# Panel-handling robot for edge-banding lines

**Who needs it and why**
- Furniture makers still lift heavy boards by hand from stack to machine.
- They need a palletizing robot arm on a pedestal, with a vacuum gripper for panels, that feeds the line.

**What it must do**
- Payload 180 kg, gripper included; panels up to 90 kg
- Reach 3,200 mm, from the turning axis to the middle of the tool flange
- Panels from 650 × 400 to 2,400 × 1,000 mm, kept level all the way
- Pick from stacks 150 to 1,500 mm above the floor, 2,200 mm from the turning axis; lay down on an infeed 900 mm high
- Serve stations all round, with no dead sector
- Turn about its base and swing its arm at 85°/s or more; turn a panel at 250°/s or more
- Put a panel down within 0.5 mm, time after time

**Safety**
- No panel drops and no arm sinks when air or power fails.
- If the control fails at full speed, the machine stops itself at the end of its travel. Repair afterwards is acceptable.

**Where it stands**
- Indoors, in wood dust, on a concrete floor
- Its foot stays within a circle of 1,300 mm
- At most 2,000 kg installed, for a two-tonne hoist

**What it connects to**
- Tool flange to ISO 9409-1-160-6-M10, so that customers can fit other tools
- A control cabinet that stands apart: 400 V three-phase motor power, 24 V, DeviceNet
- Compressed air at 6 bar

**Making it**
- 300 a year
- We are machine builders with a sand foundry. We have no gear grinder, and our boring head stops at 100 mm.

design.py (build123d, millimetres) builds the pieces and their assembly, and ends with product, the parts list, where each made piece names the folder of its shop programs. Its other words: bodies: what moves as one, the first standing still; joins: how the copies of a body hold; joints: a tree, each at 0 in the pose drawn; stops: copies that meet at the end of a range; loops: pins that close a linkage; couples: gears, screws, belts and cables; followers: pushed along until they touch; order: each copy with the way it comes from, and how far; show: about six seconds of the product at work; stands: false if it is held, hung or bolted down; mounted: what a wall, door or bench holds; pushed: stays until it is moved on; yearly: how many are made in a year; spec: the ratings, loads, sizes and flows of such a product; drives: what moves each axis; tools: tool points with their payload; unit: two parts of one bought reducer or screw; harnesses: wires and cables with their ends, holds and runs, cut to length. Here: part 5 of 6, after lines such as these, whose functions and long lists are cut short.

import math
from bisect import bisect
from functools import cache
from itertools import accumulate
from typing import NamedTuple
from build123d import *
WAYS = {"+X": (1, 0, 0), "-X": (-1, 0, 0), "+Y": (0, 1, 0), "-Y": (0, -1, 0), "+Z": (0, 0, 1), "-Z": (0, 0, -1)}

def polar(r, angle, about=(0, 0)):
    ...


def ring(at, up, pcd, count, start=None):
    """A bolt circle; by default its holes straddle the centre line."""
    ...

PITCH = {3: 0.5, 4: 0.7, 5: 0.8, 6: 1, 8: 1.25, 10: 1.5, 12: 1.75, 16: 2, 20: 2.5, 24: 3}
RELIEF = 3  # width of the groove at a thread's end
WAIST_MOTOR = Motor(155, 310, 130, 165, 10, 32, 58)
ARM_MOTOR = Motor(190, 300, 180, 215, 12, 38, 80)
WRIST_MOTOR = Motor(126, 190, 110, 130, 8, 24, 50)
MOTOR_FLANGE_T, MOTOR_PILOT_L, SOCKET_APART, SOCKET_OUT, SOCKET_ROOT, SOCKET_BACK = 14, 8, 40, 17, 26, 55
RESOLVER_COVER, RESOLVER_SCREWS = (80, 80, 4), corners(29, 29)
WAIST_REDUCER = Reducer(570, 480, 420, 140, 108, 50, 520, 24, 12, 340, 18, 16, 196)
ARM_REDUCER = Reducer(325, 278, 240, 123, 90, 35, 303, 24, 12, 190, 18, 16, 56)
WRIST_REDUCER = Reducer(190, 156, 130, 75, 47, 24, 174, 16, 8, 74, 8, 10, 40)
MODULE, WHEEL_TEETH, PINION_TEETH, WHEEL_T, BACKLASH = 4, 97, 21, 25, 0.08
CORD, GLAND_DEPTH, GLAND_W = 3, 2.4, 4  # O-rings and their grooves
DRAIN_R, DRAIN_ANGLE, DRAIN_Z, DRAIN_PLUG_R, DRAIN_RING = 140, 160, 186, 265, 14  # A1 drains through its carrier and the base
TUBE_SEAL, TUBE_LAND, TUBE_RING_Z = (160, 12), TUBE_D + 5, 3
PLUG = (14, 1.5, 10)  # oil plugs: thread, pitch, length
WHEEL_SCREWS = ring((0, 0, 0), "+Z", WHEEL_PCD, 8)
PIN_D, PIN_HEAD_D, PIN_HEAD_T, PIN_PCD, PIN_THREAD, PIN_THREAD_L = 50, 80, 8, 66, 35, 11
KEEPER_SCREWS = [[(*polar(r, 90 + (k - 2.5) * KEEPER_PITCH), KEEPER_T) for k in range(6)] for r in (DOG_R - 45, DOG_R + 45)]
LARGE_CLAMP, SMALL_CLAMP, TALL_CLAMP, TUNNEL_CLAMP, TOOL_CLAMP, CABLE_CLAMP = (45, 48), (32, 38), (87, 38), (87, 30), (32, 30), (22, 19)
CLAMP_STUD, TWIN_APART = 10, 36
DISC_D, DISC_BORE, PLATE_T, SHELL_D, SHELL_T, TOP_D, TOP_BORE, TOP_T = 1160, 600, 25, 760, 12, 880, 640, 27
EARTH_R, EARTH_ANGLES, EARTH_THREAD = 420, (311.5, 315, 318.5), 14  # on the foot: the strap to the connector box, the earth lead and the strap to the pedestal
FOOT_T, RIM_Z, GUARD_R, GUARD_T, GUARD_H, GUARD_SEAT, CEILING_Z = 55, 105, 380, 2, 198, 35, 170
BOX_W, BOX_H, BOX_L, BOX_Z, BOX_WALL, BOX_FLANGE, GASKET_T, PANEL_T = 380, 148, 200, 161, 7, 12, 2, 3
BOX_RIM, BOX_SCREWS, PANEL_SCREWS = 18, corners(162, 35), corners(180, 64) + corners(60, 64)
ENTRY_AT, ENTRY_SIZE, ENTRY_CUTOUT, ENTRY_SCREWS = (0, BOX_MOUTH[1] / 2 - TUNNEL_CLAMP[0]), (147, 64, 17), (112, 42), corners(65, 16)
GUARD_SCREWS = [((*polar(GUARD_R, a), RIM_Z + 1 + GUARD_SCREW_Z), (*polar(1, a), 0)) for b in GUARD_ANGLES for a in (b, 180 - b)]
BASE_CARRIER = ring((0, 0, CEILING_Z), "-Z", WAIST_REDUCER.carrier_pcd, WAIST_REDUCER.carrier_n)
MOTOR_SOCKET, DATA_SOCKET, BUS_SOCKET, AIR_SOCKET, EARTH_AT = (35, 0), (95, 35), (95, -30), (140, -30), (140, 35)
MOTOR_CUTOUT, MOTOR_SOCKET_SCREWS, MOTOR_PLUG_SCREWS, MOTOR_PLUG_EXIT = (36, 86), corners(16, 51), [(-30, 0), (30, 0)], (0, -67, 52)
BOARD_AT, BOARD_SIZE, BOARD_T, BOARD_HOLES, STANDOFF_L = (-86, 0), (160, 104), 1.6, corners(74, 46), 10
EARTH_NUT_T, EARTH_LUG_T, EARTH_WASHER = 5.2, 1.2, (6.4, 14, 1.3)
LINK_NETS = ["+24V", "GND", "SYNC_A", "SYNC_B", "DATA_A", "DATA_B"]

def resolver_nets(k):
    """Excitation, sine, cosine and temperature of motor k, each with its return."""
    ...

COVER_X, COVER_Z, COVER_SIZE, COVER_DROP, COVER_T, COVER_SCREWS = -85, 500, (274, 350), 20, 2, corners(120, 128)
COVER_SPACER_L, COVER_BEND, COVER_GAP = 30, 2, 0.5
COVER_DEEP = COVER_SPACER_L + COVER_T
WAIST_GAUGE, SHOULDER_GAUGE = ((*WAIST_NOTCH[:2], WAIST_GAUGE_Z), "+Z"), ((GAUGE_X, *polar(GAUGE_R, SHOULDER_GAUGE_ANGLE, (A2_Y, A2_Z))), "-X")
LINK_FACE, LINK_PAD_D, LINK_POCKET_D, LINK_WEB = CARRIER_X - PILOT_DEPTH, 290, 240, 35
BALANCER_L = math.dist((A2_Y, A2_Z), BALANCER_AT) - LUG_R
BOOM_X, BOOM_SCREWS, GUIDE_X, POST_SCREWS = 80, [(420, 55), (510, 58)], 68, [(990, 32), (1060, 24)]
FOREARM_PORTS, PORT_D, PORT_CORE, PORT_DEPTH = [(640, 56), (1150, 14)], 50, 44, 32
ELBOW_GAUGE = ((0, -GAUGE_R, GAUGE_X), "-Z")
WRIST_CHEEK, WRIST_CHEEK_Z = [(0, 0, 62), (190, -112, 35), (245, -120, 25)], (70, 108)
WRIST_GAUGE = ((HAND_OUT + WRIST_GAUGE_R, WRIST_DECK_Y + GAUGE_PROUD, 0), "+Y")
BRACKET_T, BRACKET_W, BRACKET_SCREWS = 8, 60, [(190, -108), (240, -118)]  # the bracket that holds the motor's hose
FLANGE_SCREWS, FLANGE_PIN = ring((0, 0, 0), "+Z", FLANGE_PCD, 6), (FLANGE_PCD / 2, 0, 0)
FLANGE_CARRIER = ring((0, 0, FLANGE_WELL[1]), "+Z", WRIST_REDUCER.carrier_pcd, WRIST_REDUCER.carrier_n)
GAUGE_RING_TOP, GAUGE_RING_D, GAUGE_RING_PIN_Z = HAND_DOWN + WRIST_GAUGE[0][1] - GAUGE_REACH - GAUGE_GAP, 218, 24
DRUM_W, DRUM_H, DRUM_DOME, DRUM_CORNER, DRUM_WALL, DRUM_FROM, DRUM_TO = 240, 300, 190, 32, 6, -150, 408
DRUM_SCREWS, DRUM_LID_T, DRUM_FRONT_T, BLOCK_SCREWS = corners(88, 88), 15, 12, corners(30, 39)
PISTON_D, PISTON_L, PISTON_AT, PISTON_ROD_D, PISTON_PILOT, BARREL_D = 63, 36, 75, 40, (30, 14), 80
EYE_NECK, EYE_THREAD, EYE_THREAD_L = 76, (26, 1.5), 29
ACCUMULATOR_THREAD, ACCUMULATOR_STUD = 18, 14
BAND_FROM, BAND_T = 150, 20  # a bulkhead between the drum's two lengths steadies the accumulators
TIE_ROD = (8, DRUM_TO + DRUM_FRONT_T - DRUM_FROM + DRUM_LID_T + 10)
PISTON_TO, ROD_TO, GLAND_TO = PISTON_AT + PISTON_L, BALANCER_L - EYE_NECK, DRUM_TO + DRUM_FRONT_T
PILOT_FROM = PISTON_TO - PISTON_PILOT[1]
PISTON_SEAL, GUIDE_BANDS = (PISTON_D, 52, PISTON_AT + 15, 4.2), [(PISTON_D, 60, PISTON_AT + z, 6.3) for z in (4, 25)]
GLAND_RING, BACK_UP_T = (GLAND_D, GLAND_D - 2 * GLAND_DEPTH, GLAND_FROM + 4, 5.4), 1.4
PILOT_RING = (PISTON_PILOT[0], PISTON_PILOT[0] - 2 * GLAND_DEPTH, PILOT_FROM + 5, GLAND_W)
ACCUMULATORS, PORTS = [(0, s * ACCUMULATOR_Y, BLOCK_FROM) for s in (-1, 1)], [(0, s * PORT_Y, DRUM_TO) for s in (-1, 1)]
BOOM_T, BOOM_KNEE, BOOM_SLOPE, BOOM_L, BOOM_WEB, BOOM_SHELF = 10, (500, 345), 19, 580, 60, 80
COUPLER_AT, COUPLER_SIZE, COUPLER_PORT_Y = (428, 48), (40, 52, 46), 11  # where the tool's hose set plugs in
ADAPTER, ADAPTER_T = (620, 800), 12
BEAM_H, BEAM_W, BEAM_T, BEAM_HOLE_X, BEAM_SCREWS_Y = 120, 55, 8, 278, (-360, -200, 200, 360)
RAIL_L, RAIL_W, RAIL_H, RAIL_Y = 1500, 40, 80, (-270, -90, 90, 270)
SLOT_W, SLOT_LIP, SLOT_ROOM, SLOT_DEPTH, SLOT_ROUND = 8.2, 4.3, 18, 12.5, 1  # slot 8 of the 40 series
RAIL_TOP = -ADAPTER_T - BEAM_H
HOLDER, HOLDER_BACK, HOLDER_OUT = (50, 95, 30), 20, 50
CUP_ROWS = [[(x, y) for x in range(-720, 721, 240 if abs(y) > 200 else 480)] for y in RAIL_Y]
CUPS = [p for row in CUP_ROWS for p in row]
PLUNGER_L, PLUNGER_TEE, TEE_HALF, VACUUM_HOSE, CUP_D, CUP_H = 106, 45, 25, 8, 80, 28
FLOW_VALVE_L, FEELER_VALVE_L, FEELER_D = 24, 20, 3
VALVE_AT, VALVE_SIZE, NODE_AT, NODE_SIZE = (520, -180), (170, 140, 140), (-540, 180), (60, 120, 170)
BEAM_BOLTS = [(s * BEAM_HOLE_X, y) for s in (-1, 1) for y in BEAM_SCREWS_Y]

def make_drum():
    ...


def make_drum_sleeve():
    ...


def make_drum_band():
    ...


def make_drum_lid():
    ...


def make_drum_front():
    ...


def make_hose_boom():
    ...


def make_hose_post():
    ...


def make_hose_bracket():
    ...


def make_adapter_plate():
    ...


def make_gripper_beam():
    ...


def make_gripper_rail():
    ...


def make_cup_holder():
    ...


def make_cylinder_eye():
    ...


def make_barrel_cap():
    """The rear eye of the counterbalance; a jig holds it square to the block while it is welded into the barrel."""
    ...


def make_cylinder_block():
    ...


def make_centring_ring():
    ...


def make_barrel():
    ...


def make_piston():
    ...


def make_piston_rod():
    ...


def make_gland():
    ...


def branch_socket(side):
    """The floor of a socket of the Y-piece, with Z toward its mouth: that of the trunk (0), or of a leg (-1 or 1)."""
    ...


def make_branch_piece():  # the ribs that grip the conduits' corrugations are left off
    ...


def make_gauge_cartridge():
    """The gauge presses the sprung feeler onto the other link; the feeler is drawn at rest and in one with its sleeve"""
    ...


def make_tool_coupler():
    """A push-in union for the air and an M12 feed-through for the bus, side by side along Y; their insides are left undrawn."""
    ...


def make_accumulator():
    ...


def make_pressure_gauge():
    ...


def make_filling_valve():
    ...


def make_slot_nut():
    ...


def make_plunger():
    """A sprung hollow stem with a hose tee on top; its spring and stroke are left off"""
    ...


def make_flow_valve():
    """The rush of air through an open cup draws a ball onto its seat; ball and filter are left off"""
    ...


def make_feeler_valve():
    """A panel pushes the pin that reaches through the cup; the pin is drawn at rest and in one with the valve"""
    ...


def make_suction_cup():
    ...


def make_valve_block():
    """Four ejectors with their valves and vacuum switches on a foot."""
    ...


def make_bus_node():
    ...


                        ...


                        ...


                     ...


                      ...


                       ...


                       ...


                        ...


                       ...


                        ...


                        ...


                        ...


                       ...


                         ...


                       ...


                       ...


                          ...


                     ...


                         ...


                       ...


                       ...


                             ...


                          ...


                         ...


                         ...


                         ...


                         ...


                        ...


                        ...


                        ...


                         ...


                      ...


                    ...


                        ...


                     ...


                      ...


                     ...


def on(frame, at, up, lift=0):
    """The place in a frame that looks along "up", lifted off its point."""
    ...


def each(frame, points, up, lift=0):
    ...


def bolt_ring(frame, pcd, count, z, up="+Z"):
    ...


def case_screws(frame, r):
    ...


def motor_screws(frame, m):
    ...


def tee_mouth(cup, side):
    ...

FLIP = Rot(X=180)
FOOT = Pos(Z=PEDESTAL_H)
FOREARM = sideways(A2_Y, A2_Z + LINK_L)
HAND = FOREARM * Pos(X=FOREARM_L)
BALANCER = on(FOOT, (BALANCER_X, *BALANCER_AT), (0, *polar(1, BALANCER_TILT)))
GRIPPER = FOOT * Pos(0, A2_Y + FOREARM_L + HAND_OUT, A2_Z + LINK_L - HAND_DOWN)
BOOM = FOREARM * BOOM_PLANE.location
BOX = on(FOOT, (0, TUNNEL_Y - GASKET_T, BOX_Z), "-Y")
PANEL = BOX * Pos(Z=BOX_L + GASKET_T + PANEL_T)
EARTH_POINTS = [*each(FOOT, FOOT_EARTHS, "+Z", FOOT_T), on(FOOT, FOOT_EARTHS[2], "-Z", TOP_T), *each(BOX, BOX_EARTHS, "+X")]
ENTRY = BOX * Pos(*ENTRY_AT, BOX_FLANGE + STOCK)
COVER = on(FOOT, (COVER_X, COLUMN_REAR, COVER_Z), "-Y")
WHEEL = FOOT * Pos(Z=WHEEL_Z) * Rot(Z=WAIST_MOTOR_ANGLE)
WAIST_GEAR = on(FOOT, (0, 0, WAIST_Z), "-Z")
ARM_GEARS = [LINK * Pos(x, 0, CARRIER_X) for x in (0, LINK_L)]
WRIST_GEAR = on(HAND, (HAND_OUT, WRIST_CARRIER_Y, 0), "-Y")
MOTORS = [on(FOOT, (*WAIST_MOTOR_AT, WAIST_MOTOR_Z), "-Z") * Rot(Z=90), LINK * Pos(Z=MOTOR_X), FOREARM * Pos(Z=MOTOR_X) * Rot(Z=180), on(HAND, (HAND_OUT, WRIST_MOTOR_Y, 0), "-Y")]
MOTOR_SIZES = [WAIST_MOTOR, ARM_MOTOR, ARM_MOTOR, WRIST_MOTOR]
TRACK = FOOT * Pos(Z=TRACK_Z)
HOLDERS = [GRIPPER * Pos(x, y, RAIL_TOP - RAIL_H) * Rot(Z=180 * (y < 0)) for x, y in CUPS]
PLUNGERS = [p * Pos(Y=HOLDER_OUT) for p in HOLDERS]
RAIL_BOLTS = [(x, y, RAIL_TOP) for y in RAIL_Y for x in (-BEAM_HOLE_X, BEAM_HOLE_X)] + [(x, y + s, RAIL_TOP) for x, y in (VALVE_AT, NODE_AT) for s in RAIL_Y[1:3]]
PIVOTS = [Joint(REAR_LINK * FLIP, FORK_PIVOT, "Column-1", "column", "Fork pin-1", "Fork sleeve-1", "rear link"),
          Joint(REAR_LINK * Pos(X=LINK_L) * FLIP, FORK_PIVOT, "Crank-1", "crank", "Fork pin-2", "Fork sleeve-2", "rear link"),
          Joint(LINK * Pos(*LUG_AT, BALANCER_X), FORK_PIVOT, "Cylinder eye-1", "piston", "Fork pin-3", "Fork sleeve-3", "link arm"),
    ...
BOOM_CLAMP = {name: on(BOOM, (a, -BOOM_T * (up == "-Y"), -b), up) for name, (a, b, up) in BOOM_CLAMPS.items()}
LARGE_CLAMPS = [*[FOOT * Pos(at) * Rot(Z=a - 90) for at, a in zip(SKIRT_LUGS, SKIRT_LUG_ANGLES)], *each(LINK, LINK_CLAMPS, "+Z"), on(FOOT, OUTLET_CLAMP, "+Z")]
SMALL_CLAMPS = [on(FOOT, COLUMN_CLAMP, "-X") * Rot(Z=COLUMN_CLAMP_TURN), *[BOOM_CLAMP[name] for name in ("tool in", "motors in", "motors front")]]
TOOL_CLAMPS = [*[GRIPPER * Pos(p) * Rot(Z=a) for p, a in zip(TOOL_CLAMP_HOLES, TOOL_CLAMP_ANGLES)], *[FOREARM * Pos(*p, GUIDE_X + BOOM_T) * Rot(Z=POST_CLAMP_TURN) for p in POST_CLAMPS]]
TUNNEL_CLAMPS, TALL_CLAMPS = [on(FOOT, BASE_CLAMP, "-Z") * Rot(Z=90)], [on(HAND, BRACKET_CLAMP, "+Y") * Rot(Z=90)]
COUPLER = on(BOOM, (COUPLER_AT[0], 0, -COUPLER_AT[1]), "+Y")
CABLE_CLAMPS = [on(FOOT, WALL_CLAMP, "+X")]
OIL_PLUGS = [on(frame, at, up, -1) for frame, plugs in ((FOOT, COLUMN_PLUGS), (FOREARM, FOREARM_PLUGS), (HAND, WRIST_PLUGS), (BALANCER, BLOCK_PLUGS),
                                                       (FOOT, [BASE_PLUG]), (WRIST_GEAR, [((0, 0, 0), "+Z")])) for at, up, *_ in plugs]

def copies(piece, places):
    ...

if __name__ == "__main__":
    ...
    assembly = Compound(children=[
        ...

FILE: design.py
        on(GRIPPER, (GAUGE_RING_D / 2, 0, GAUGE_RING_PIN_Z), "-X", 0.5) * make_ring_dowel(),  # Ring dowel-1
        HAND * make_hose_bracket(),  # Hose bracket-1
        BALANCER * Pos(Z=BALANCER_L) * Rot(Y=90) * make_cylinder_eye(),  # Cylinder eye-1
        BALANCER * make_barrel(),  # Barrel-1
        BALANCER * Rot(Y=-90) * make_barrel_cap(),  # Barrel cap-1
        BALANCER * make_cylinder_block(),  # Cylinder block-1
        BALANCER * make_gland(),  # Gland-1
        BALANCER * make_piston(),  # Piston-1
        BALANCER * make_piston_rod(),  # Piston rod-1
        BALANCER * make_piston_seal(),  # Piston seal-1
        *copies(make_guide_band(), [BALANCER * Pos(Z=z) for _, _, z, _ in GUIDE_BANDS]),  # Guide band
        BALANCER * Pos(Z=PILOT_RING[2] + GLAND_W / 2) * make_pilot_ring(),  # Pilot ring-1
        BALANCER * Pos(Z=GLAND_RING[2] + GLAND_W / 2) * make_gland_ring(),  # Gland ring-1
        BALANCER * make_backup_ring(),  # Backup ring-1
        BALANCER * make_buffer_seal(),  # Buffer seal-1
        BALANCER * make_rod_seal(),  # Rod seal-1
        BALANCER * make_rod_wiper(),  # Rod wiper-1
        *copies(make_accumulator(), each(BALANCER, ACCUMULATORS, "-Z")),  # Accumulator
        BALANCER * Pos(PORTS[0]) * make_filling_valve(),  # Filling valve-1
        BALANCER * Pos(PORTS[1]) * make_pressure_gauge(),  # Pressure gauge-1
        BALANCER * make_drum(),  # Drum-1
        BALANCER * Pos(Z=DRUM_TO) * make_drum_front(),  # Drum front-1
        BALANCER * Pos(Z=DRUM_FROM - DRUM_LID_T) * make_drum_lid(),  # Drum lid-1
        BALANCER * make_drum_sleeve(),  # Drum sleeve-1
        BALANCER * Pos(Z=BAND_FROM) * make_drum_band(),  # Drum band-1
        *copies(make_tie_rod(), each(BALANCER, DRUM_SCREWS, "-Z", -GLAND_TO)),  # Tie rod
        *copies(make_drum_washer(), each(BALANCER, DRUM_SCREWS, "-Z", DRUM_LID_T - DRUM_FROM)),  # Drum washer
        *copies(make_drum_nut(), each(BALANCER, DRUM_SCREWS, "-Z", DRUM_LID_T - DRUM_FROM + 1.6)),  # Drum nut
        *copies(make_drum_bolt(), each(BALANCER, BLOCK_SCREWS, "+Z", GLAND_TO)),  # Drum bolt
        BOOM * make_hose_boom(),  # Hose boom-1
        FOREARM * Pos(Z=GUIDE_X) * make_hose_post(),  # Hose post-1
        COUPLER * make_tool_coupler(),  # Tool coupler-1
        *copies(make_large_clamp(), LARGE_CLAMPS),  # Large clamp
        *copies(make_small_clamp(), SMALL_CLAMPS),  # Small clamp
        *copies(make_tall_clamp(), TALL_CLAMPS),  # Tall clamp
        *copies(make_tunnel_clamp(), TUNNEL_CLAMPS),  # Tunnel clamp
        *copies(make_tool_clamp(), TOOL_CLAMPS),  # Tool clamp
        BOOM_CLAMP["tool front"] * make_twin_clamp(),  # Twin clamp-1
        BOOM_CLAMP["trunk"] * make_branch_piece(),  # Branch piece-1
        *copies(make_cable_clamp(), CABLE_CLAMPS),  # Cable clamp
        *copies(make_oil_plug(), OIL_PLUGS),  # Oil plug
        *copies(make_gauge_cartridge(), [on(FOOT, *WAIST_GAUGE), on(FOOT, *SHOULDER_GAUGE), on(FOREARM, *ELBOW_GAUGE), on(HAND, *WRIST_GAUGE)]),  # Gauge cartridge
        GRIPPER * make_centring_ring(),  # Centring ring-1
        GRIPPER * Pos(FLANGE_PIN) * Pos(Z=-ADAPTER_T) * make_flange_dowel(),  # Flange dowel-1
        GRIPPER * Pos(Z=-ADAPTER_T) * make_adapter_plate(),  # Adapter plate-1
        *copies(make_gripper_beam(), [GRIPPER * Rot(Z=a) * Pos(-ADAPTER[0] / 2, 0, RAIL_TOP + BEAM_H / 2) * Plane.YZ.location for a in (0, 180)]),  # Gripper beam
        *copies(make_gripper_rail(), [GRIPPER * Pos(0, y, RAIL_TOP - RAIL_H / 2) for y in RAIL_Y]),  # Gripper rail
        *copies(make_slot_nut(), each(GRIPPER, RAIL_BOLTS, "+Z", -SLOT_LIP) + [p * FLIP * Pos(Z=-SLOT_LIP) for p in HOLDERS]),  # Slot nut
        *copies(make_rail_bolt(), each(GRIPPER, RAIL_BOLTS, "+Z", BEAM_T)),  # Rail bolt
        *copies(make_beam_nut(), each(GRIPPER, BEAM_BOLTS, "-Z", ADAPTER_T + BEAM_T)),  # Beam nut
        *copies(make_cup_holder(), HOLDERS),  # Cup holder
        *copies(make_plunger(), PLUNGERS),  # Plunger
        *copies(make_flow_valve(), [p * Pos(Z=-PLUNGER_L) for p in PLUNGERS]),  # Flow valve
        *copies(make_feeler_valve(), [p * Pos(Z=-PLUNGER_L - FLOW_VALVE_L) for p in PLUNGERS]),  # Feeler valve
        *copies(make_suction_cup(), [p * Pos(Z=-PLUNGER_L - FLOW_VALVE_L - FEELER_VALVE_L) for p in PLUNGERS]),  # Suction cup
        *copies(make_blanking_plug(), each(GRIPPER, [tee_mouth(row[0], -1) for row in CUP_ROWS], "-X")),  # Blanking plug
        GRIPPER * Pos(*VALVE_AT, RAIL_TOP) * make_valve_block(),  # Valve block-1
        GRIPPER * Pos(*NODE_AT, RAIL_TOP) * make_bus_node(),  # Bus node-1
        *copies(make_waist_case_screw(), case_screws(WAIST_GEAR, WAIST_REDUCER)),  # Waist case screw
        *copies(make_case_screw(), [p for g in ARM_GEARS for p in case_screws(g, ARM_REDUCER)]),  # Case screw
        *copies(make_carrier_screw(), each(FOOT, BASE_CARRIER, "-Z")),  # Carrier screw

        *copies(make_carrier_screw(), [p for g in ARM_GEARS for p in bolt_ring(g, ARM_REDUCER.carrier_pcd, ARM_REDUCER.carrier_n, LINK_WEB)]),  # Carrier screw
        *copies(make_screw_m12x35(), [p for m in MOTORS[1:3] for p in motor_screws(m, ARM_MOTOR)]),  # Screw M12x35
        *copies(make_screw_m12x35(), [p for points in KEEPER_SCREWS for p in each(TRACK, points, "+Z")]),  # Screw M12x35
        *copies(make_screw_m12x25(), each(FOREARM, BOOM_SCREWS, "+Z", BOOM_X + BOOM_T) + each(FOREARM, POST_SCREWS, "+Z", GUIDE_X + BOOM_T)),  # Screw M12x25
        *copies(make_screw_m10x25(), each(GRIPPER, FLANGE_CARRIER, "-Z") + motor_screws(MOTORS[0], WAIST_MOTOR)),  # Screw M10x25
        *copies(make_screw_m10x25(), each(HAND, BRACKET_SCREWS, "+Z", WRIST_CHEEK_Z[1] + BRACKET_T)),  # Screw M10x25
        *copies(make_screw_m10x30(), each(GRIPPER, FLANGE_SCREWS, "-Z", ADAPTER_T)),  # Screw M10x30
        *copies(make_screw_m8x40(), each(WHEEL, WHEEL_SCREWS, "+Z", WHEEL_T) + case_screws(WRIST_GEAR, WRIST_REDUCER) + [p * FLIP * Pos(Z=HOLDER[2]) for p in HOLDERS]),  # Screw M8x40
        *copies(make_screw_m8x30(), each(BOX, BOX_SCREWS, "+Z", BOX_FLANGE) + each(GRIPPER, BEAM_BOLTS, "+Z")),  # Screw M8x30
        *copies(make_screw_m8x25(), motor_screws(MOTORS[3], WRIST_MOTOR)),  # Screw M8x25
        *copies(make_button_screw(), [on(FOOT, at, way, GUARD_T) for at, way in GUARD_SCREWS]),  # Button screw
        *copies(make_button_screw(), each(COVER, COVER_SCREWS, "+Z", COVER_DEEP)),  # Button screw
        *copies(make_button_screw(), each(PANEL * Pos(MOTOR_SOCKET), MOTOR_PLUG_SCREWS, "+Z", 13)),  # Button screw
    ])


# ---------------------------------------------------------------- wiring
# The cabinet stands apart and is left out. It holds the fuses of every rail, the four servo amplifiers, the brake output and the stop circuit, which cuts the drives and drops the brakes.
#   400 V three-phase, 12, 16, 15 and 5 A r.m.s. for motors 1 to 4, with peaks of 44, 53, 53 and 15 A: amplifiers -> motor lead -> heavy-duty socket -> one cable a motor
#   24 V brakes, 1.2 A each: brake output -> motor lead -> two cores of each motor's cable
#   24 V logic, 0.5 A, and two RS-485 pairs at 10 Mbit/s: cabinet -> data lead -> J5 of the resolver board; J1 to J4 -> each motor's resolver and temperature sensor
#   24 V tool supply, 1.5 A, and DeviceNet, a twisted pair each: cabinet -> bus lead -> coupler on the hose boom -> bus node on the gripper -> valves and vacuum switches
#   Earth: a core in each motor's cable, and the earth lead to the foot of the base; straps go on to pedestal, connector box and panel
#   Screens: those of the motor cables are earthed in their plugs, the others in the cable entry
#   Air, 6 bar: air lead -> bulkhead -> coupler -> ejectors on the gripper -> four rows of suction cups, each cup behind a flow valve and a feeler valve
# The waist twists the 0.55 m of the set that stands upright by up to 185 degrees each way, 340 a metre. Inside the earthed iron of base and column the motor cables
# are therefore stripped to their loose XLPE cores, which bear 800 a metre; the thin signal cables bear 370, and the air hose is sheared by less than 4 per cent.

MOTOR_AMPS, MOTOR_MM2 = (12, 16, 15, 5), (2.5, 4, 4, 1.5)  # r.m.s. over a cycle with full load at full reach
JACKET_OUT = 40  # the jackets of the motor cables end so far ahead of the clamp in the column
MOTOR_PINS = (1, 2, 6, 3, 4, 5)  # U, V, W, earth, brake + and brake - in the M23 servo insert 5 + PE, whose third place is the leading earth contact


def point(frame, x=0, y=0, z=0):
    return [round(v, 3) for v in (frame * Pos(x, y, z)).position]


def toward(frame, way="+Z"):
    return [round(v, 6) for v in (frame * Pos(WAYS[way] if isinstance(way, str) else way)).position - frame.position]


def led(frame, *points):
    return [point(frame, *p) for p in points]


def end(copy, by, frame, **more):
    return {"on": copy, "by": by, "at": point(frame), "out": toward(frame), "row": toward(frame, "+X"), **more}


def held(copy, frame, along="+X"):
    return {"by": copy, "at": point(frame), "along": toward(frame, along)}


def hold(size, k):
    frames, clamp = {"Large": (LARGE_CLAMPS, LARGE_CLAMP), "Small": (SMALL_CLAMPS, SMALL_CLAMP), "Tall": (TALL_CLAMPS, TALL_CLAMP), "Tunnel": (TUNNEL_CLAMPS, TUNNEL_CLAMP),
                     "Tool": (TOOL_CLAMPS, TOOL_CLAMP), "Cable": (CABLE_CLAMPS, CABLE_CLAMP)}[size]
    return held(f"{size} clamp-{k}", frames[k - 1] * Pos(Z=clamp[0]))


def hose(bore, *via):
    return {"via": list(via), "cover": f"conduit {bore}"}


def motor_end(k, side):
    """The power socket (side -1) or the resolver socket (side 1) of motor k."""
    m, x = MOTOR_SIZES[k - 1], side * SOCKET_APART / 2
    at, up = ((x, m.size / 2 + SOCKET_OUT, SOCKET_ROOT - m.length), "+Y") if m is WRIST_MOTOR else ((x, m.size / 2 + SOCKET_OUT, SOCKET_BACK - m.length), "+Z")
    return end(("Waist motor-1", "Arm motor-1", "Arm motor-2", "Wrist motor-1")[k - 1], "M23 6" if side < 0 else "M17 8", on(MOTORS[k - 1], at, up))


def motor_cores(k):
    """Net, pin of the heavy-duty socket, pin at the motor, colour and amps."""
    amps = MOTOR_AMPS[k - 1]
    cores = [(f"U{k}", "black", amps), (f"V{k}", "brown", amps), (f"W{k}", "grey", amps), ("PE", "green-yellow", 0), (f"BRAKE{k}+", "red", 1.2), (f"BRAKE{k}-", "blue", 1.2)]
    return [[net, str(6 * k - 5 + j), str(MOTOR_PINS[j]), colour, a] for j, (net, colour, a) in enumerate(cores)]


def loose_cores(k):
    return [[net, f"motors.{pin}", f"jackets.{pin}", f"{MOTOR_MM2[k - 1]} mm2 flex XLPE 600 V {colour}", amps] for net, pin, _, colour, amps in motor_cores(k)]


def motor_contacts():
    """A column for each motor: U, V and W in a 40 A module each, earth on the frame's terminal bar, and the brake in the 16 A module."""
    rows = (-22, -7.3, 7.3, 37, 18.5, 25.5)
    return {str(k + 1): point(INSIDE * Pos(MOTOR_SOCKET), 7.5 * (k // 6 - 1.5), rows[k % 6]) for k in range(24)}


def coupler_ends(side):
    """The air and bus ports of the coupler, toward the elbow (1) or the wrist (-1)."""
    air, bus = [on(COUPLER, (side * COUPLER_SIZE[0] / 2, y, SMALL_CLAMP[0]), (side, 0, 0)) for y in (COUPLER_PORT_Y, -COUPLER_PORT_Y)]
    return {"air coupler": end("Tool coupler-1", "fitting", air), "bus coupler": end("Tool coupler-1", "M12 5", bus, amps=4, keyed="pins on one side, sockets on the other")}


def cable(kind, start, stop, nets, amps):
    colours = ["brown", "white", "green", "yellow", "grey", "pink", "blue", "red", "black", "violet", "orange"]
    return {"kind": kind, "from": start, "to": stop, "cores": [[net, str(pin), str(pin), colours[pin - 1], amps if pin < 3 else 0.05] for pin, net in enumerate(nets, 1)]}


def bus_cable(kind, start, stop):
    """Two twisted pairs on the M12 pins of IEC 62026-3: 2 = V+, 3 = V-, 4 = CAN_H, 5 = CAN_L; the screen's drain wire goes to pin 1."""
    cores = zip(BUS_NETS, "2345", ("red 0.75 mm2", "black 0.75 mm2", "white", "blue"), (1.5, 1.5, 0.05, 0.05))
    return {"kind": f"2x2x0.25 screened {kind}", "from": start, "to": stop, "cores": [[net, pin, pin, colour, amps] for net, pin, colour, amps in cores]}


def air_line(d, start, stop):
    return {"kind": "PU hose", "d": d, "from": start, "to": stop}


def lead(name, first, second, way, line):
    """One cable or hose between two ends."""
    return {"name": name, "ends": {"a": first, "b": second}, "runs": [["a", *way, "b"]], "cables": [line]}


def floor_lead(name, first, drop, radius, length, line):
    """A lead that hangs from the panel, curves round the pedestal on the floor disc and goes on to the cabinet."""
    z = PLATE_T + 16
    way = [length, *drop, *[[*polar(radius, a), z] for a in (262, 240, 215, 190)]]
    return lead(name, first, {"by": "open", "at": [-radius, 120, z], "out": [0, -1, 0]}, way, line)


def earth_end(k, out):
    lug = EARTH_POINTS[k - 1] * Pos(Z=EARTH_WASHER[2])
    return {"on": f"Earth screw-{k}", "by": "ring M6", "at": point(lug), "out": toward(Pos(), out), "row": toward(lug)}


def earth_wire(name, first, second, way):
    return {"name": name, "after": "Earth screw-6", "ends": {"a": first, "b": second}, "runs": [["a", *way, "b"]], "wires": [["PE", "a.1", "b.1", "10 mm2 flex green-yellow"]]}


def tee(cup, side):
    return end(f"Plunger-{CUPS.index(cup) + 1}", "fitting", on(GRIPPER, tee_mouth(cup, side), (side, 0, 0)))


INSIDE = PANEL * Pos(Z=-PANEL_T)
VALVES, NODE = GRIPPER * Pos(*VALVE_AT, RAIL_TOP), GRIPPER * Pos(*NODE_AT, RAIL_TOP)
BUS_NETS = ["TOOL_24V", "TOOL_0V", "BUS_H", "BUS_L"]
VALVE_NETS = [*BUS_NETS[:2], *[f"{what}{k}" for what in ("SUCK", "HELD") for k in range(1, 5)], "BLOW"]
ARM_SET = {
    "name": "Arm set", "after": "Screw M10x30-6",
    # The motor cables are crimped and put in their modules on the bench; the crimp contacts are drawn as ferrules
    # The modules and the other plugs in the box are put in through its side openings
    "ends": {"motors": end("Motor socket-1", "ferrule", on(INSIDE, MOTOR_SOCKET, "-Z"), amps=40, mm2=6, pins=motor_contacts(), after="Box screw-8"),
             "jackets": {"by": "strip", "body": "column", "at": point(SMALL_CLAMPS[0], -JACKET_OUT, 0, SMALL_CLAMP[0]), "along": toward(SMALL_CLAMPS[0], "+X")},
             "bus": end("Bus socket-1", "M12 5", on(PANEL, BUS_SOCKET, "-Z", 14), amps=4, after="Box screw-8"),
             "air": end("Air bulkhead-1", "fitting", on(PANEL, AIR_SOCKET, "-Z", 14), after="Box screw-8"),
             **{f"board {k}": {"board": "Resolver board-1", "ref": f"J{k}", "keyed": "numbered sleeves", "after": "Box screw-8"} for k in range(1, 5)},
             **{f"{what} {k}": motor_end(k, side) for k in range(1, 5) for what, side in (("power", -1), ("resolver", 1))}, **coupler_ends(1)},
    "holds": {"entry": {**held("Cable entry-1", ENTRY * Pos(Z=ENTRY_SIZE[2] / 2), "+Z"), "after": "Screw M5x30-4"},
              "base": hold("Tunnel", 1), "tub": hold("Small", 1), "outlet": hold("Large", 7), "wall": hold("Cable", 1),
              **{f"skirt {k}": hold("Large", k) for k in (1, 2, 3)}, **{f"link {k}": hold("Large", 3 + k) for k in (1, 2, 3)},
              **{name: held("Branch piece-1", BOOM_CLAMP["trunk"] * branch_socket(side).location, "+Z") for name, side in (("trunk", 0), ("tool leg", 1), ("motors leg", -1))},
              "tool in": hold("Small", 2), "motors in": hold("Small", 3), "motors front": hold("Small", 4), "wrist": hold("Tall", 1),
              **{f"gland {k}": {"by": f"Grommet-{k}", "at": point(FOREARM, *at, GUIDE_X - 3), "along": toward(FOREARM)} for k, at in enumerate(FOREARM_PORTS, 1)}},
    "runs": [
        # From the panel to the base clamp, and through the waist in a loop that takes its twist
        {"via": ["motors", 190, "entry"], "cover": "ties"}, ["bus", 175, "entry"], ["air", 240, "entry"], *[[f"board {k}", 165 + 5 * k, "entry"] for k in range(1, 5)], ["entry", 71, "base"],
        {"via": ["base", 1190, *led(FOOT, (0, -190, 80), (0, -70, 60), (0, 0, 170), (0, 10, 410), (0, 60, 570), (5, 20, 700), (12, -100, 680)), "jackets", JACKET_OUT, "tub"], "cover": "braid"},
        {"via": ["tub", 295, *led(FOOT, (-5, -310, 465)), "outlet"], "cover": "braid"},
        *[["tub", length, *led(FOOT, (-10, -315, 490), (-110, -335, 500), (-180, -290, 510)), name] for name, length in (("power 1", 465), ("resolver 1", 445))],
        ["tub", 660, *led(FOOT, (-10, -315, 490), (-120, -325, 495), (-200, -260, 470), (-204, -100, 450)), "wall"],
        *[["wall", length, *led(FOOT, (-170, 130, 500), (-85, 200, 620), (-90, 235, 700)), name] for name, length in (("power 2", 475), ("resolver 2", 510))],
        # Round the skirt, over the shoulder, up the link arm and over the elbow
        hose(36, "outlet", 452, *led(FOOT, (-280, -305, 420), (-365, -170, 390)), "skirt 1", 324, "skirt 2", 345, "skirt 3",
             1200, *led(FOOT, (330, 370, 390), (530, 350, 560), (530, 350, 830)), "link 1", 281, "link 2", 281, "link 3",
             1050, *led(FOREARM, (60, -90, 520), (230, 80, 540), (300, 280, 430)), "trunk"),
        # The Y-piece and the two loops on the boom: air and bus to the coupler, and the cables of motors 3 and 4
        ["trunk", 108, "tool leg"], ["trunk", 108, "motors leg"],
        hose(29, "tool leg", 640, *led(BOOM, (640, -50, -235), (745, -10, -150), (680, 38, -55)), "tool in"), ["tool in", 108, "air coupler"], ["tool in", 69, "bus coupler"],
        hose(29, "motors leg", 950, *led(BOOM, (640, -45, -345), (820, -35, -330), (850, -35, -150), (680, -45, -55)), "motors in", 376, "motors front",
             555, *led(FOREARM, (520, 270, 190), (625, 120, 200)), "gland 1"),
        # Inside the forearm to motors 3 and 4
        *[["gland 1", length, *led(FOREARM, (550, 55, -20), (350, 30, -20), (180, -55, -15), (75, -108, -25), (x, -112, -90)), name] for name, x, length in (("power 3", 20, 835), ("resolver 3", -15, 875))],
        ["gland 1", 615, *led(FOREARM, (730, 54, -15), (1060, 24, -15)), "gland 2"],
        hose(29, "gland 2", 960, *led(HAND, (-190, 15, 280), (-40, 30, 455), (175, 46, 435)), "wrist"), ["wrist", 109, "power 4"], ["wrist", 124, "resolver 4"]],
    "wires": [core for k in range(1, 5) for core in loose_cores(k)],
    "cables": [*[{"kind": f"6x{MOTOR_MM2[k - 1]} screened XLPE robot cable", "from": "jackets", "to": f"power {k}", "cores": motor_cores(k)} for k in range(1, 5)],
               *[cable("4x2x0.14 screened robot cable", f"board {k}", f"resolver {k}", resolver_nets(k), 0.05) for k in range(1, 5)],
               bus_cable("robot cable", "bus", "bus coupler"), air_line(12, "air", "air coupler")]}
# The two hoses that wind round the wrist wear first; each is renewed by itself, from the coupler on
TWIN_HOLDS = [held("Twin clamp-1", BOOM_CLAMP["tool front"] * Pos(0, side * TWIN_APART / 2, TOOL_CLAMP[0])) for side in (1, -1)]
TOOL_AIR = {
    "name": "Tool air", "after": "Screw M10x30-6",
    "ends": {"coupler": coupler_ends(-1)["air coupler"], "ejectors": end("Valve block-1", "fitting", on(VALVES, (0, -VALVE_SIZE[1] / 2, 45), "-Y"))},
    "holds": {"boom": TWIN_HOLDS[0], "post": hold("Tool", 3), "tool": hold("Tool", 1)},
    "runs": [["coupler", 110, "boom"],
             hose(23, "boom", 890, "post", 1800, *led(GRIPPER, (200, -350, 430), (420, -200, 300), (430, -100, 120), (250, -140, 45), (0, -145, 36)), "tool"),
             ["tool", 1110, *led(GRIPPER, (-295, -280, 28), (-220, -378, 15), (330, -380, 15), (490, -350, -60)), "ejectors"]],
    "cables": [air_line(12, "coupler", "ejectors")]}
TOOL_BUS = {
    "name": "Tool bus", "after": "Screw M10x30-6",
    "ends": {"coupler": coupler_ends(-1)["bus coupler"], "node": end("Bus node-1", "M12 5", on(NODE, (0, -NODE_SIZE[1] / 2, 150), "-Y"), amps=4)},
    "holds": {"boom": TWIN_HOLDS[1], "post": hold("Tool", 4), "tool": hold("Tool", 2)},
    "runs": [["coupler", 69, "boom"],
             hose(23, "boom", 870, "post", 1850, *led(GRIPPER, (180, -400, 380), (370, -250, 270), (380, -130, 140), (220, -140, 75), (0, -140, 70)), "tool"),
             ["tool", 470, *led(GRIPPER, (-400, -155, 25), (-525, -50, 18)), "node"]],
    "cables": [bus_cable("robot cable", "coupler", "node")]}
HARNESSES = [
    ARM_SET, TOOL_AIR, TOOL_BUS,
    {"name": "Board link", "after": "Board screw-8",
     "ends": {"socket": end("Round socket-1", "solder", on(PANEL, DATA_SOCKET, "-Z", 14), pitch=3), "board": {"board": "Resolver board-1", "ref": "J5"}},
     "runs": [["socket", 320, *led(INSIDE, (35, 55, -85), (-110, 25, -100)), "board"]], "cables": [cable("3x2x0.25 screened cable", "socket", "board", LINK_NETS, 0.5)]},
    floor_lead("Motor lead", end("Motor socket-1", "heavy-duty 24", on(PANEL * Pos(MOTOR_SOCKET), MOTOR_PLUG_EXIT, "-Y"), drawn="Motor plug-1", amps=40), [[110, -500, 700], [150, -440, 300], [65, -465, 85]], 470, 1945,
               {"kind": "24x4 screened cable grey", "from": "a", "to": "b", "cores": [[net, pin, pin, *rest] for k in range(1, 5) for net, pin, _, *rest in motor_cores(k)]}),
    floor_lead("Data lead", end("Round socket-1", "M23 12", on(PANEL, DATA_SOCKET, "+Z", 70), drawn="Round plug-1"),
               [[110, -690, 1000], [140, -570, 780], [170, -420, 550], [160, -400, 200]], 445, 2000, cable("3x2x0.5 screened cable grey", "a", "b", LINK_NETS, 0.5)),
    floor_lead("Bus lead", end("Bus socket-1", "M12 5", on(PANEL, BUS_SOCKET, "+Z", 16), amps=4),
               [[85, -665, 950], [150, -530, 770], [185, -390, 550], [160, -380, 200]], 430, 1905, bus_cable("cable", "a", "b")),
    floor_lead("Air lead", end("Air bulkhead-1", "fitting", on(PANEL, AIR_SOCKET, "+Z", 24)), [[150, -625, 950], [190, -500, 770], [210, -360, 550], [160, -360, 200]], 412, 1870, air_line(12, "a", "b")),
    earth_wire("Earth lead", earth_end(2, polar(1, EARTH_ANGLES[1])), {"by": "open", "at": [-496, 120, PLATE_T + 16], "out": [0, -1, 0]},
               [2030, [*polar(505, 314), 860], [*polar(480, 305), 400], [*polar(490, 285), 85], *[[*polar(502, a), PLATE_T + 16] for a in (262, 240, 215, 190)]]),
    earth_wire("Pedestal strap", earth_end(3, polar(1, EARTH_ANGLES[2])), earth_end(4, polar(1, EARTH_ANGLES[2])), [170, point(FOOT, *polar(492, EARTH_ANGLES[2]), 14)]),
    earth_wire("Box strap", earth_end(1, polar(1, 290)), earth_end(5, "-Z"), [210, point(FOOT, 260, -395, 45)]),
    earth_wire("Panel strap", earth_end(6, (0, *polar(1, 135))), {"on": "Earth stud-1", "by": "ring M6", "at": point(PANEL, *EARTH_AT, EARTH_NUT_T), "out": [1, 0, 0], "row": toward(PANEL)},
               [260, *led(BOX, (215, 70, 120), (215, 45, 205))]),
    lead("Valve cable", end("Bus node-1", "M12 12", on(NODE, (0, -NODE_SIZE[1] / 2, 40), "-Y")), end("Valve block-1", "M12 12", on(VALVES, (-20, VALVE_SIZE[1] / 2, 40), "+Y")),
         [1200, *led(GRIPPER, *[(x, -40, RAIL_TOP + 40) for x in (-400, -250)], *[(x, 40, RAIL_TOP + 40) for x in (250, 400)])], cable("12x0.25 cable", "a", "b", VALVE_NETS, 0.8)),
    *[lead(f"Vacuum feed {k + 1}", end("Valve block-1", "fitting", on(VALVES, (VALVE_SIZE[0] / 2, (k - 1.5) * VALVE_SIZE[1] / 4, 38), "+X")), tee(row[-1], 1),
           [(315, 300, 460, 595)[k], point(GRIPPER, 800, (VALVE_AT[1] + 2 * tee_mouth(row[-1], 1)[1]) / 3, RAIL_TOP + 5 * k)], air_line(VACUUM_HOSE, "a", "b")) for k, row in enumerate(CUP_ROWS)],
    *[lead(f"Vacuum link {CUPS.index(a) + 1}", tee(a, 1), tee(b, -1), [b[0] - a[0] - 2 * TEE_HALF + 0.5], air_line(VACUUM_HOSE, "a", "b")) for row in CUP_ROWS for a, b in zip(row, row[1:])]]

# ---------------------------------------------------------------- the product

BLUE, BLACK, GREY = "#1c74cc paint", "#232325 paint", "aluminium"
# The iron is EN-GJS-500-7, the foundry heat-treats the A356 to T6, and the 42CrMo4 is bought quenched and tempered
IRON, ALLOY, S235, S355, CRMO = "ductile iron", "aluminium A356", "mild steel S235", "structural steel S355", "alloy steel 42CrMo4"
MADE = {
    "Floor disc": (S235, BLUE), "Pedestal shell": (S235, BLUE), "Top ring": (S235, BLUE), "Base": (IRON, BLUE),
    "Right guard": ("steel DC01", BLACK), "Left guard": ("steel DC01", BLACK), "Cable tube": (S355, "blackened steel"),
    "Stop dog": (CRMO, "blackened steel"), "Trailing stop": (CRMO, "blackened steel"), "Box gasket": ("rubber EPDM", "black rubber"),
    "Connector box": (ALLOY, BLACK), "Connector panel": ("stainless steel 304", "stainless steel"), "Resolver board": ("FR4", "green plastic"),
    "Column": (IRON, BLUE), "Column cover": ("steel DC01", BLACK), "Waist wheel": (CRMO, "steel"), "Waist pinion": (CRMO, "steel"),
    "Link arm": (IRON, BLUE), "Forearm": (ALLOY, BLACK), "Crank": (ALLOY, BLUE), "Crank retainer": (S235, BLUE), "Crank clamp ring": (S235, BLUE), "Rear link": (ALLOY, BLUE),
    "Rod tube": ("aluminium 6061-T6", BLACK), "Rod eye": ("aluminium 6061-T6", BLACK), "Rod cap": ("aluminium 6061-T6", BLUE),
    "Fork pin": (CRMO, BLUE), "Balancer pin": (CRMO, BLUE), "Wrist pin": (CRMO, BLUE), "Rod pin": (CRMO, BLUE),
    "Fork sleeve": ("steel C45", "blackened steel"), "Balancer sleeve": ("steel C45", "blackened steel"), "Wrist sleeve": ("steel C45", "blackened steel"),
    "Wrist": (ALLOY, BLUE), "Tool flange": (CRMO, BLUE),
    "Cylinder eye": ("steel C45", "blackened steel"), "Barrel": (S355, BLACK), "Barrel cap": (S355, BLACK), "Cylinder block": (S355, BLACK),
    "Gland": ("phosphor bronze", "bronze"), "Piston": (IRON, "steel"), "Piston rod": (CRMO, "chrome"),
    "Drum": ("aluminium 6063-T6", BLACK), "Drum front": (S355, BLACK), "Drum lid": ("aluminium 5052-H32", BLACK),
    "Hose boom": (S235, BLUE), "Hose post": (S235, BLUE), "Centring ring": ("stainless steel 303", "stainless steel"),
    "Adapter plate": ("aluminium 6061-T6", GREY), "Gripper beam": ("aluminium 6061-T6", BLUE), "Gripper rail": ("aluminium 6063-T6", GREY),
    "Cup holder": ("aluminium 6061-T6", "#3c3c3c paint"), "Crush tube": (S235, "zinc steel"), "Gauge ring": (S355, BLUE), "Hose bracket": (S235, BLUE),
    "Box lid": ("steel DC01", BLACK), "Lid gasket": ("foam", "black rubber"), "Panel gasket": ("foam", "black rubber"),
    "Drum sleeve": ("aluminium 6063-T6", BLACK), "Drum band": ("aluminium 5052-H32", BLACK), "Inner keeper": (S355, "blackened steel"), "Outer keeper": (S355, "blackened steel")}


def thread(male, d, start, way, length, pitch=0):
    return {"male": male, "d": d, "pitch": pitch or PITCH[d], "from": list(start), "to": list(Vector(start) + Vector(WAYS[way]) * length)}


def stud(d, length, pitch=0):
    return [thread(True, d, (0, 0, 0), "-Z", length, pitch)]


def bought(name, finish, material, grams, threads=()):
    return {"bought": name, "finish": finish, "material": material, "grams": grams, **({"threads": list(threads)} if threads else {})}


def motor_pieces(size, name, kg, threads=()):
    shares = {"motor": (0.26, BLACK), "stator": (0.384, "copper"), "rotor": (0.23, "steel"), "brake": (0.1, "steel"), "resolver": (0.006, "steel"), "rotor bearing": (0.01, "steel")}
    seal = {"Arm shaft seal": bought(name, "black rubber", "rubber NBR", 10)} if size == "Arm" else {}
    return {f"{size} {part}": bought(name, finish, "steel", round(1000 * kg * share), threads * (part == "motor")) for part, (share, finish) in shares.items()} | seal


def reducer_pieces(size, name, kg, r, input_threads=(), drain=()):
    shares = {"case": 0.34, "carrier": 0.342, "disc": 0.1, "crankshaft": 0.006, "main bearing": 0.03, "input": 0.038}
    threads = {"carrier": [thread(False, r.carrier_screw, p, "-Z", 2 * r.carrier_screw - 2) for p in ring((0, 0, 0), "+Z", r.carrier_pcd, r.carrier_n)] + list(drain), "input": input_threads}
    return {**{f"{size} {part}": bought(name, BLUE if part == "case" else "steel", "steel", round(1000 * kg * share), threads.get(part, ())) for part, share in shares.items()},
            f"{size} lip seal": bought(name, "black rubber", "rubber NBR", round(2 * kg))}


THREADS = {"Cylinder eye": [thread(False, EYE_THREAD[0], (EYE_NECK, 0, 0), "-X", EYE_THREAD_L + 3, EYE_THREAD[1])],
           "Piston": [thread(False, EYE_THREAD[0], (0, 0, PISTON_AT), "+Z", PILOT_FROM - 1 - PISTON_AT, EYE_THREAD[1])],
           "Piston rod": [thread(True, EYE_THREAD[0], (0, 0, PISTON_AT), "+Z", PILOT_FROM - RELIEF - PISTON_AT, EYE_THREAD[1]),
                          thread(True, EYE_THREAD[0], (0, 0, ROD_TO + EYE_THREAD_L), "-Z", EYE_THREAD_L - RELIEF, EYE_THREAD[1])]}


def made(name, material, finish):
    return {"folder": name.lower().replace(" ", "_"), "material": material, "finish": finish, **({"threads": THREADS[name]} if name in THREADS else {})}


def ring_piece(bore):
    return {"bought": f"ORING {bore:g}x{CORD}", "material": "rubber NBR"}


BOUGHT = {
    **motor_pieces("Waist", "AC servo motor 400 V 5.8 kW 3000 rpm, stall torque 27 Nm, with 24 V brake and resolver", 26),
    **motor_pieces("Arm", "AC servo motor 400 V 6 kW 3100 rpm, stall torque 36 Nm, with 24 V brake, resolver and shaft seal", 32,
                   [thread(False, 6, (*p, -ARM_MOTOR.length - RESOLVER_COVER[2]), "+Z", 14) for p in RESOLVER_SCREWS]),
    **motor_pieces("Wrist", "AC servo motor 400 V 2.3 kW 3000 rpm, stall torque 11 Nm, with 24 V brake and resolver", 11),
    **reducer_pieces("Waist", "hollow cycloidal reducer of size RV-500C, 37.34:1", 140, WAIST_REDUCER, [thread(False, 8, p, "-Z", 20) for p in WHEEL_SCREWS]),
    **reducer_pieces("Arm", "cycloidal reducer of size RV-500N, 192.75:1", 50, ARM_REDUCER),
    **reducer_pieces("Wrist", "cycloidal reducer of size RV-40E, 57:1", 9.3, WRIST_REDUCER, drain=[thread(False, PLUG[0], (0, 0, 0), "-Z", 16, PLUG[1])]),
    **{f"{size} case ring": ring_piece(r.pilot - 2 * GLAND_DEPTH) for size, r in (("Waist", WAIST_REDUCER), ("Arm", ARM_REDUCER), ("Wrist", WRIST_REDUCER))},
    **{f"{size} motor ring": ring_piece(m.pilot - 2 * GLAND_DEPTH) for size, m in (("Waist", WAIST_MOTOR), ("Arm", ARM_MOTOR), ("Wrist", WRIST_MOTOR))},
    "Piston seal": bought("piston seal ISO 7425-1 63x52x4.2, low-friction polyurethane on an O-ring, 400 bar", "yellow plastic", "TPU", 4),
    "Buffer seal": bought("stepped rod seal ISO 7425-2 40x51x4.2, low-friction polyurethane on an O-ring, 400 bar", "yellow plastic", "TPU", 3),
    "Rod seal": bought("polyurethane U-cup ISO 5597 40x48x6.3, 400 bar", "blue plastic", "TPU", 3),
    "Rod wiper": bought("polyurethane rod wiper 40x48x4", "blue plastic", "TPU", 2),
    "Guide band": {**bought("guide strip 1.5 x 6.2 of bronze-filled PTFE, cut for a 63 bore", "brown plastic", "PTFE", 6), "flexible": True},
    "Backup ring": bought("back-up ring 63.2x68x1.4, 90 Shore A", "black rubber", "rubber NBR", 1),
    "Tube ring": ring_piece(TUBE_LAND - 2 * GLAND_DEPTH), "Drain ring": ring_piece(DRAIN_RING), "Gland ring": ring_piece(GLAND_RING[1]), "Pilot ring": ring_piece(PILOT_RING[1]),
    "Wheel outer ring": bought("deep-groove ball bearing 61830, 150x190x20", "steel", "steel", 560),
    "Wheel inner ring": bought("deep-groove ball bearing 61830, 150x190x20", "steel", "steel", 640),
    "Tube seal": bought("shaft seal 130x160x12", "black rubber", "rubber NBR", 110),
    "Pivot seal": bought("shaft seal 50x68x6", "black rubber", "rubber NBR", 16),
    "Bearing cup": bought("taper roller bearing 32008 X, 40x68x19", "steel", "steel", 100),
    "Bearing cone": bought("taper roller bearing 32008 X, 40x68x19", "steel", "steel", 180),
    "Lock nut": bought("self-locking bearing nut M35x1.5", "steel", "steel", 55, [thread(False, PIN_THREAD, (0, 0, 0), "+Z", 8, 1.5)]),
    "Crank outer ring": bought("sealed thin-section four-point bearing 300x340x20", "steel", "steel", 1250),
    "Crank inner ring": bought("sealed thin-section four-point bearing 300x340x20", "steel", "steel", 1350),
    "Buffer": bought("polyurethane stop buffer 80x100, 95 Shore A, with steel sleeve", BLUE, "TPU", 580),
    "Rear buffer": bought("polyurethane stop buffer 80x60, 95 Shore A, with steel sleeve", BLUE, "TPU", 350),
    "Stop pad": bought("polyurethane push-in buffer 44x4 for a 38 bore", "black plastic", "TPU", 18),
    "Oil plug": bought("taper screw plug DIN 906 M14x1.5", "zinc steel", "steel", 9, stud(PLUG[0], PLUG[2], PLUG[1])),
    "Gauge cartridge": bought("mastering gauge cartridge M10 with sprung feeler and cap", "zinc steel", "steel", 50, stud(CLAMP_STUD, 10)),
    "Accumulator": bought("nitrogen bladder accumulator 0.75 l, 250 bar, precharged to 100, with its sealing ring", BLACK, "steel", 3400, stud(ACCUMULATOR_THREAD, ACCUMULATOR_STUD, PLUG[1])),
    "Pressure gauge": bought("pressure gauge 40, 0-315 bar, on a long hexagon stem, with its sealing ring", "stainless steel", "stainless steel", 140, stud(PLUG[0], 10, PLUG[1])),
    "Filling valve": bought("oil filling valve with a 240 bar rupture disc and its sealing ring", "zinc steel", "steel", 80, stud(PLUG[0], 10, PLUG[1])),
    "Large clamp": bought("split hose clamp 48 on an M10 stud", "black plastic", "PA6", 90, stud(CLAMP_STUD, 10)),
    "Small clamp": bought("split hose clamp 38 on an M10 stud", "black plastic", "PA6", 70, stud(CLAMP_STUD, 10)),
    "Tall clamp": bought("split hose clamp 38 on a stand-off with an M10 stud", "black plastic", "PA6", 120, stud(CLAMP_STUD, 10)),
    "Tunnel clamp": bought("split hose clamp 30 on a stand-off with an M10 stud", "black plastic", "PA6", 110, stud(CLAMP_STUD, 10)),
    "Twin clamp": bought("split holder for two conduits NW23 on an M10 stud", "black plastic", "PA6", 85, stud(CLAMP_STUD, 10)),
    "Branch piece": bought("split conduit Y-piece NW36 to 2 x NW29 on an M10 stud", "black plastic", "PA6", 190, stud(CLAMP_STUD, 10)),
    "Tool clamp": bought("split hose clamp 30 on an M10 stud", "black plastic", "PA6", 55, stud(CLAMP_STUD, 10)),
    "Cable clamp": bought("split cable clamp 19 on an M10 stud", "black plastic", "PA6", 40, stud(CLAMP_STUD, 10)),
    "Grommet": bought("slit strain-relief grommet 50 for hose NW29", "black rubber", "rubber EPDM", 24),
    "Motor socket": bought("heavy-duty panel socket 16B, modular, crimp: three modules of 4 poles 830 V 40 A, one of 8 poles 400 V 16 A, earth bar", "grey paint", "aluminium", 290,
                           [thread(False, d, (*p, 0), "+Z", 8) for points, d in ((MOTOR_SOCKET_SCREWS, 4), (MOTOR_PLUG_SCREWS, 6)) for p in points]),
    "Motor plug": bought("heavy-duty hood plug 16B with screw locking, modular, crimp: 12 poles 830 V 40 A, 8 poles 400 V 16 A, earth bar", "grey paint", "aluminium", 380),
    "Round socket": bought("M23 panel socket, 12 poles", "nickel", "brass", 55, stud(20, 14, 1.5) + [thread(True, 23, (0, 0, 20), "-Z", 16, 1)]),
    "Round plug": bought("M23 plug, 12 poles", "nickel", "brass", 110, [thread(False, 23, (0, 0, 8), "+Z", 12, 1)]),
    "Bus socket": bought("M12 panel feed-through, 5 poles, A-coded, in an M20x1.5 body", "nickel", "brass", 45, stud(20, 14, 1.5)),
    "Cable entry": bought("split EMC cable entry frame IP65 with gasket and ten slit multi-hole grommets", "black plastic", "PA6", 140),
    "Tool coupler": bought("coupling block on an M10 stud: push-in union 12 and M12 feed-through, 5 poles", "black plastic", "PA6", 130, stud(CLAMP_STUD, 10)),
    "Foot bolt": bought("socket cap screw M24x120 to ISO 4762, class 10.9", "zinc steel", "steel", 560, stud(24, 120)),
    "Air bulkhead": bought("bulkhead hose fitting M20x1.5", "nickel", "brass", 70, stud(20, 14, 1.5)),
    "Socket nut": bought("panel nut M20x1.5", "nickel", "brass", 6, [thread(False, 20, (0, 0, 0), "+Z", 4, 1.5)]),
    "Box vent": bought("membrane vent M20x1.5, IP67, with its seal", "stainless steel", "stainless steel", 25, stud(20, 9, 1.5)),
    "Earth washer": bought("toothed contact washer M6, 14 across, which bites through paint", "zinc steel", "spring steel", 1.2),
    "Standoff": bought("hexagon spacer M3x10, tapped through", "brass", "brass", 2, [thread(False, 3, (0, 0, 0), "+Z", STANDOFF_L)]),
    "Cover spacer": bought("hexagon spacer M6x30, with a stud and a tapped end", "zinc steel", "steel", 20, stud(6, 10) + [thread(False, 6, (0, 0, COVER_SPACER_L), "-Z", 14)]),
    "Carrier dowel": bought("hardened diamond dowel pin: shank 10 p6 x 12, head 9.9 x 12", "steel", "steel", 12),
    "Flange dowel": bought("hardened diamond dowel pin: shank 10 p6 x 12, head 9.9 x 12", "steel", "steel", 12),
    "Foot dowel": bought("hardened round locating dowel pin: shank 16 p6 x 20, head 15.95 x 20", "steel", "steel", 63),
    "Foot diamond pin": bought("hardened diamond dowel pin: shank 16 p6 x 20, head 15.85 x 20", "steel", "steel", 48),
    "Rod spring pin": bought("spring pin ISO 8752 10x60", "blackened steel", "spring steel", 23),
    "Anchor": bought("bonded floor anchor M20, its end above the floor", "zinc steel", "steel", 150, [thread(True, 20, (0, 0, 62), "-Z", 62)]),

    "Tie rod": bought("threaded rod DIN 976 M8, class 8.8, cut to length", "zinc steel", "steel", 190, [thread(True, TIE_ROD[0], (0, 0, 0), "+Z", TIE_ROD[1])]),
    "Slot nut": bought("T-slot nut M8 for slot 8", "zinc steel", "steel", 16, [thread(False, 8, (0, 0, 0), "-Z", 7.5)]),
    "Plunger": bought("vacuum level compensator M20x1.5 with push-in hose tee 8", "zinc steel", "steel", 235, stud(20, 55, 1.5) + [thread(True, 12, (0, 0, -PLUNGER_L), "-Z", 10)]),
    "Flow valve": bought("self-closing vacuum flow valve M12 with ball seat, 5 l/min of leak when shut", "aluminium", "aluminium", 14,
                         [thread(False, 12, (0, 0, 0), "-Z", 11), thread(True, 12, (0, 0, -FLOW_VALVE_L), "-Z", 10)]),
    "Feeler valve": bought("vacuum feeler valve M12, shut until a plastic-tipped pin through the cup is pushed", "aluminium", "aluminium", 13,
                           [thread(False, 12, (0, 0, 0), "-Z", 11), thread(True, 12, (0, 0, -FEELER_VALVE_L), "-Z", 10)]),
    "Suction cup": bought("flat suction cup 80 with M12 insert", "grey rubber", "rubber NBR", 50, [thread(False, 12, (0, 0, 0), "-Z", 12)]),
    "Blanking plug": bought("push-in blanking plug 8", "black plastic", "PA6", 2),
    "Valve block": bought("vacuum terminal 24 V: four ejectors of 115 l/min with air-saving valves, check valves, blow-off valves on one pilot and vacuum switches", BLACK, "aluminium", 3600),
    "Bus node": bought("DeviceNet I/O box, 8 inputs and 8 outputs, with a 121 ohm terminator, fed with 24 V through its M12 bus plug", "dark grey plastic", "PC", 900),
    **{name: {"bought": size} for name, size in {
        "Anchor washer": "ISO7089 M20", "Anchor nut": "ISO4032 M20",
        "Foot nut": "ISO4032 M24", "Socket screw": "ISO4762 M4x8", "Earth stud": "ISO4762 M6x16", "Earth screw": "ISO4762 M6x12", "Earth nut": "ISO4032 M6", "Board screw": "ISO4762 M3x6", "Foot washer": "ISO7089 M24",
        "Pinion screw": "ISO4026 M8x10", "Crush screw": "ISO4762 M10x80", "Buffer screw": "ISO4762 M16x40", "Rear buffer screw": "ISO4762 M16x30", "Retainer screw": "ISO7380 M6x16", "Button screw": "ISO7380 M6x12",
        "Drum bolt": "ISO4017 M10x35", "Rail bolt": "ISO4017 M8x20", "Beam nut": "ISO4032 M8", "Waist case screw": "ISO4762 M12x70", "Case screw": "ISO4762 M12x60",
        "Carrier screw": "ISO4762 M16x55", "Box screw": "ISO7380 M6x16", "Resolver screw": "ISO4762 M6x12", "Ring dowel": "ISO2338 6x20", "Drum washer": "ISO7089 M8", "Drum nut": "ISO4032 M8"}.items()},
    **{f"Screw {size}": {"bought": f"ISO4762 {size}"} for size in ("M5x30", "M6x20", "M8x25", "M8x30", "M8x40", "M10x25", "M10x30", "M12x25", "M12x35")}}


def n(piece, first, last=0):
    """The names of copies first to last, or 1 to first."""
    return [f"{piece}-{k}" for k in (range(first, last + 1) if last else range(1, first + 1))]


def one(*pieces):
    return [f"{piece}-1" for piece in pieces]


def motor_fixed(size, k=1):
    return [f"{size} {part}-{k}" for part in ("motor", "stator", "brake", "resolver")] + n(f"{size} rotor bearing", 2 * k - 1, 2 * k) + [f"Arm shaft seal-{k}"] * (size == "Arm")


def case_side(size, k=1):
    return [f"{size} case-{k}", f"{size} lip seal-{k}", *n(f"{size} main bearing", 2 * k - 1, 2 * k)]


def carrier_side(size, k=1):
    return [f"{size} carrier-{k}", *n(f"{size} disc", 2 * k - 1, 2 * k), *n(f"{size} crankshaft", 3 * k - 2, 3 * k)]


def drive_fixed(size, k=1):
    return [*motor_fixed(size, k), *case_side(size, k), f"{size} case ring-{k}", f"{size} motor ring-{k}"]


def pivot_seals(k):
    return [f"Pivot seal-{k}", f"Pivot seal-{k + len(PIVOTS)}"][:1 + bool(PIVOTS[k - 1].sleeve)]


PISTON_SET = [*one("Piston rod", "Piston", "Piston seal", "Pilot ring", "Cylinder eye"), *n("Guide band", 2)]
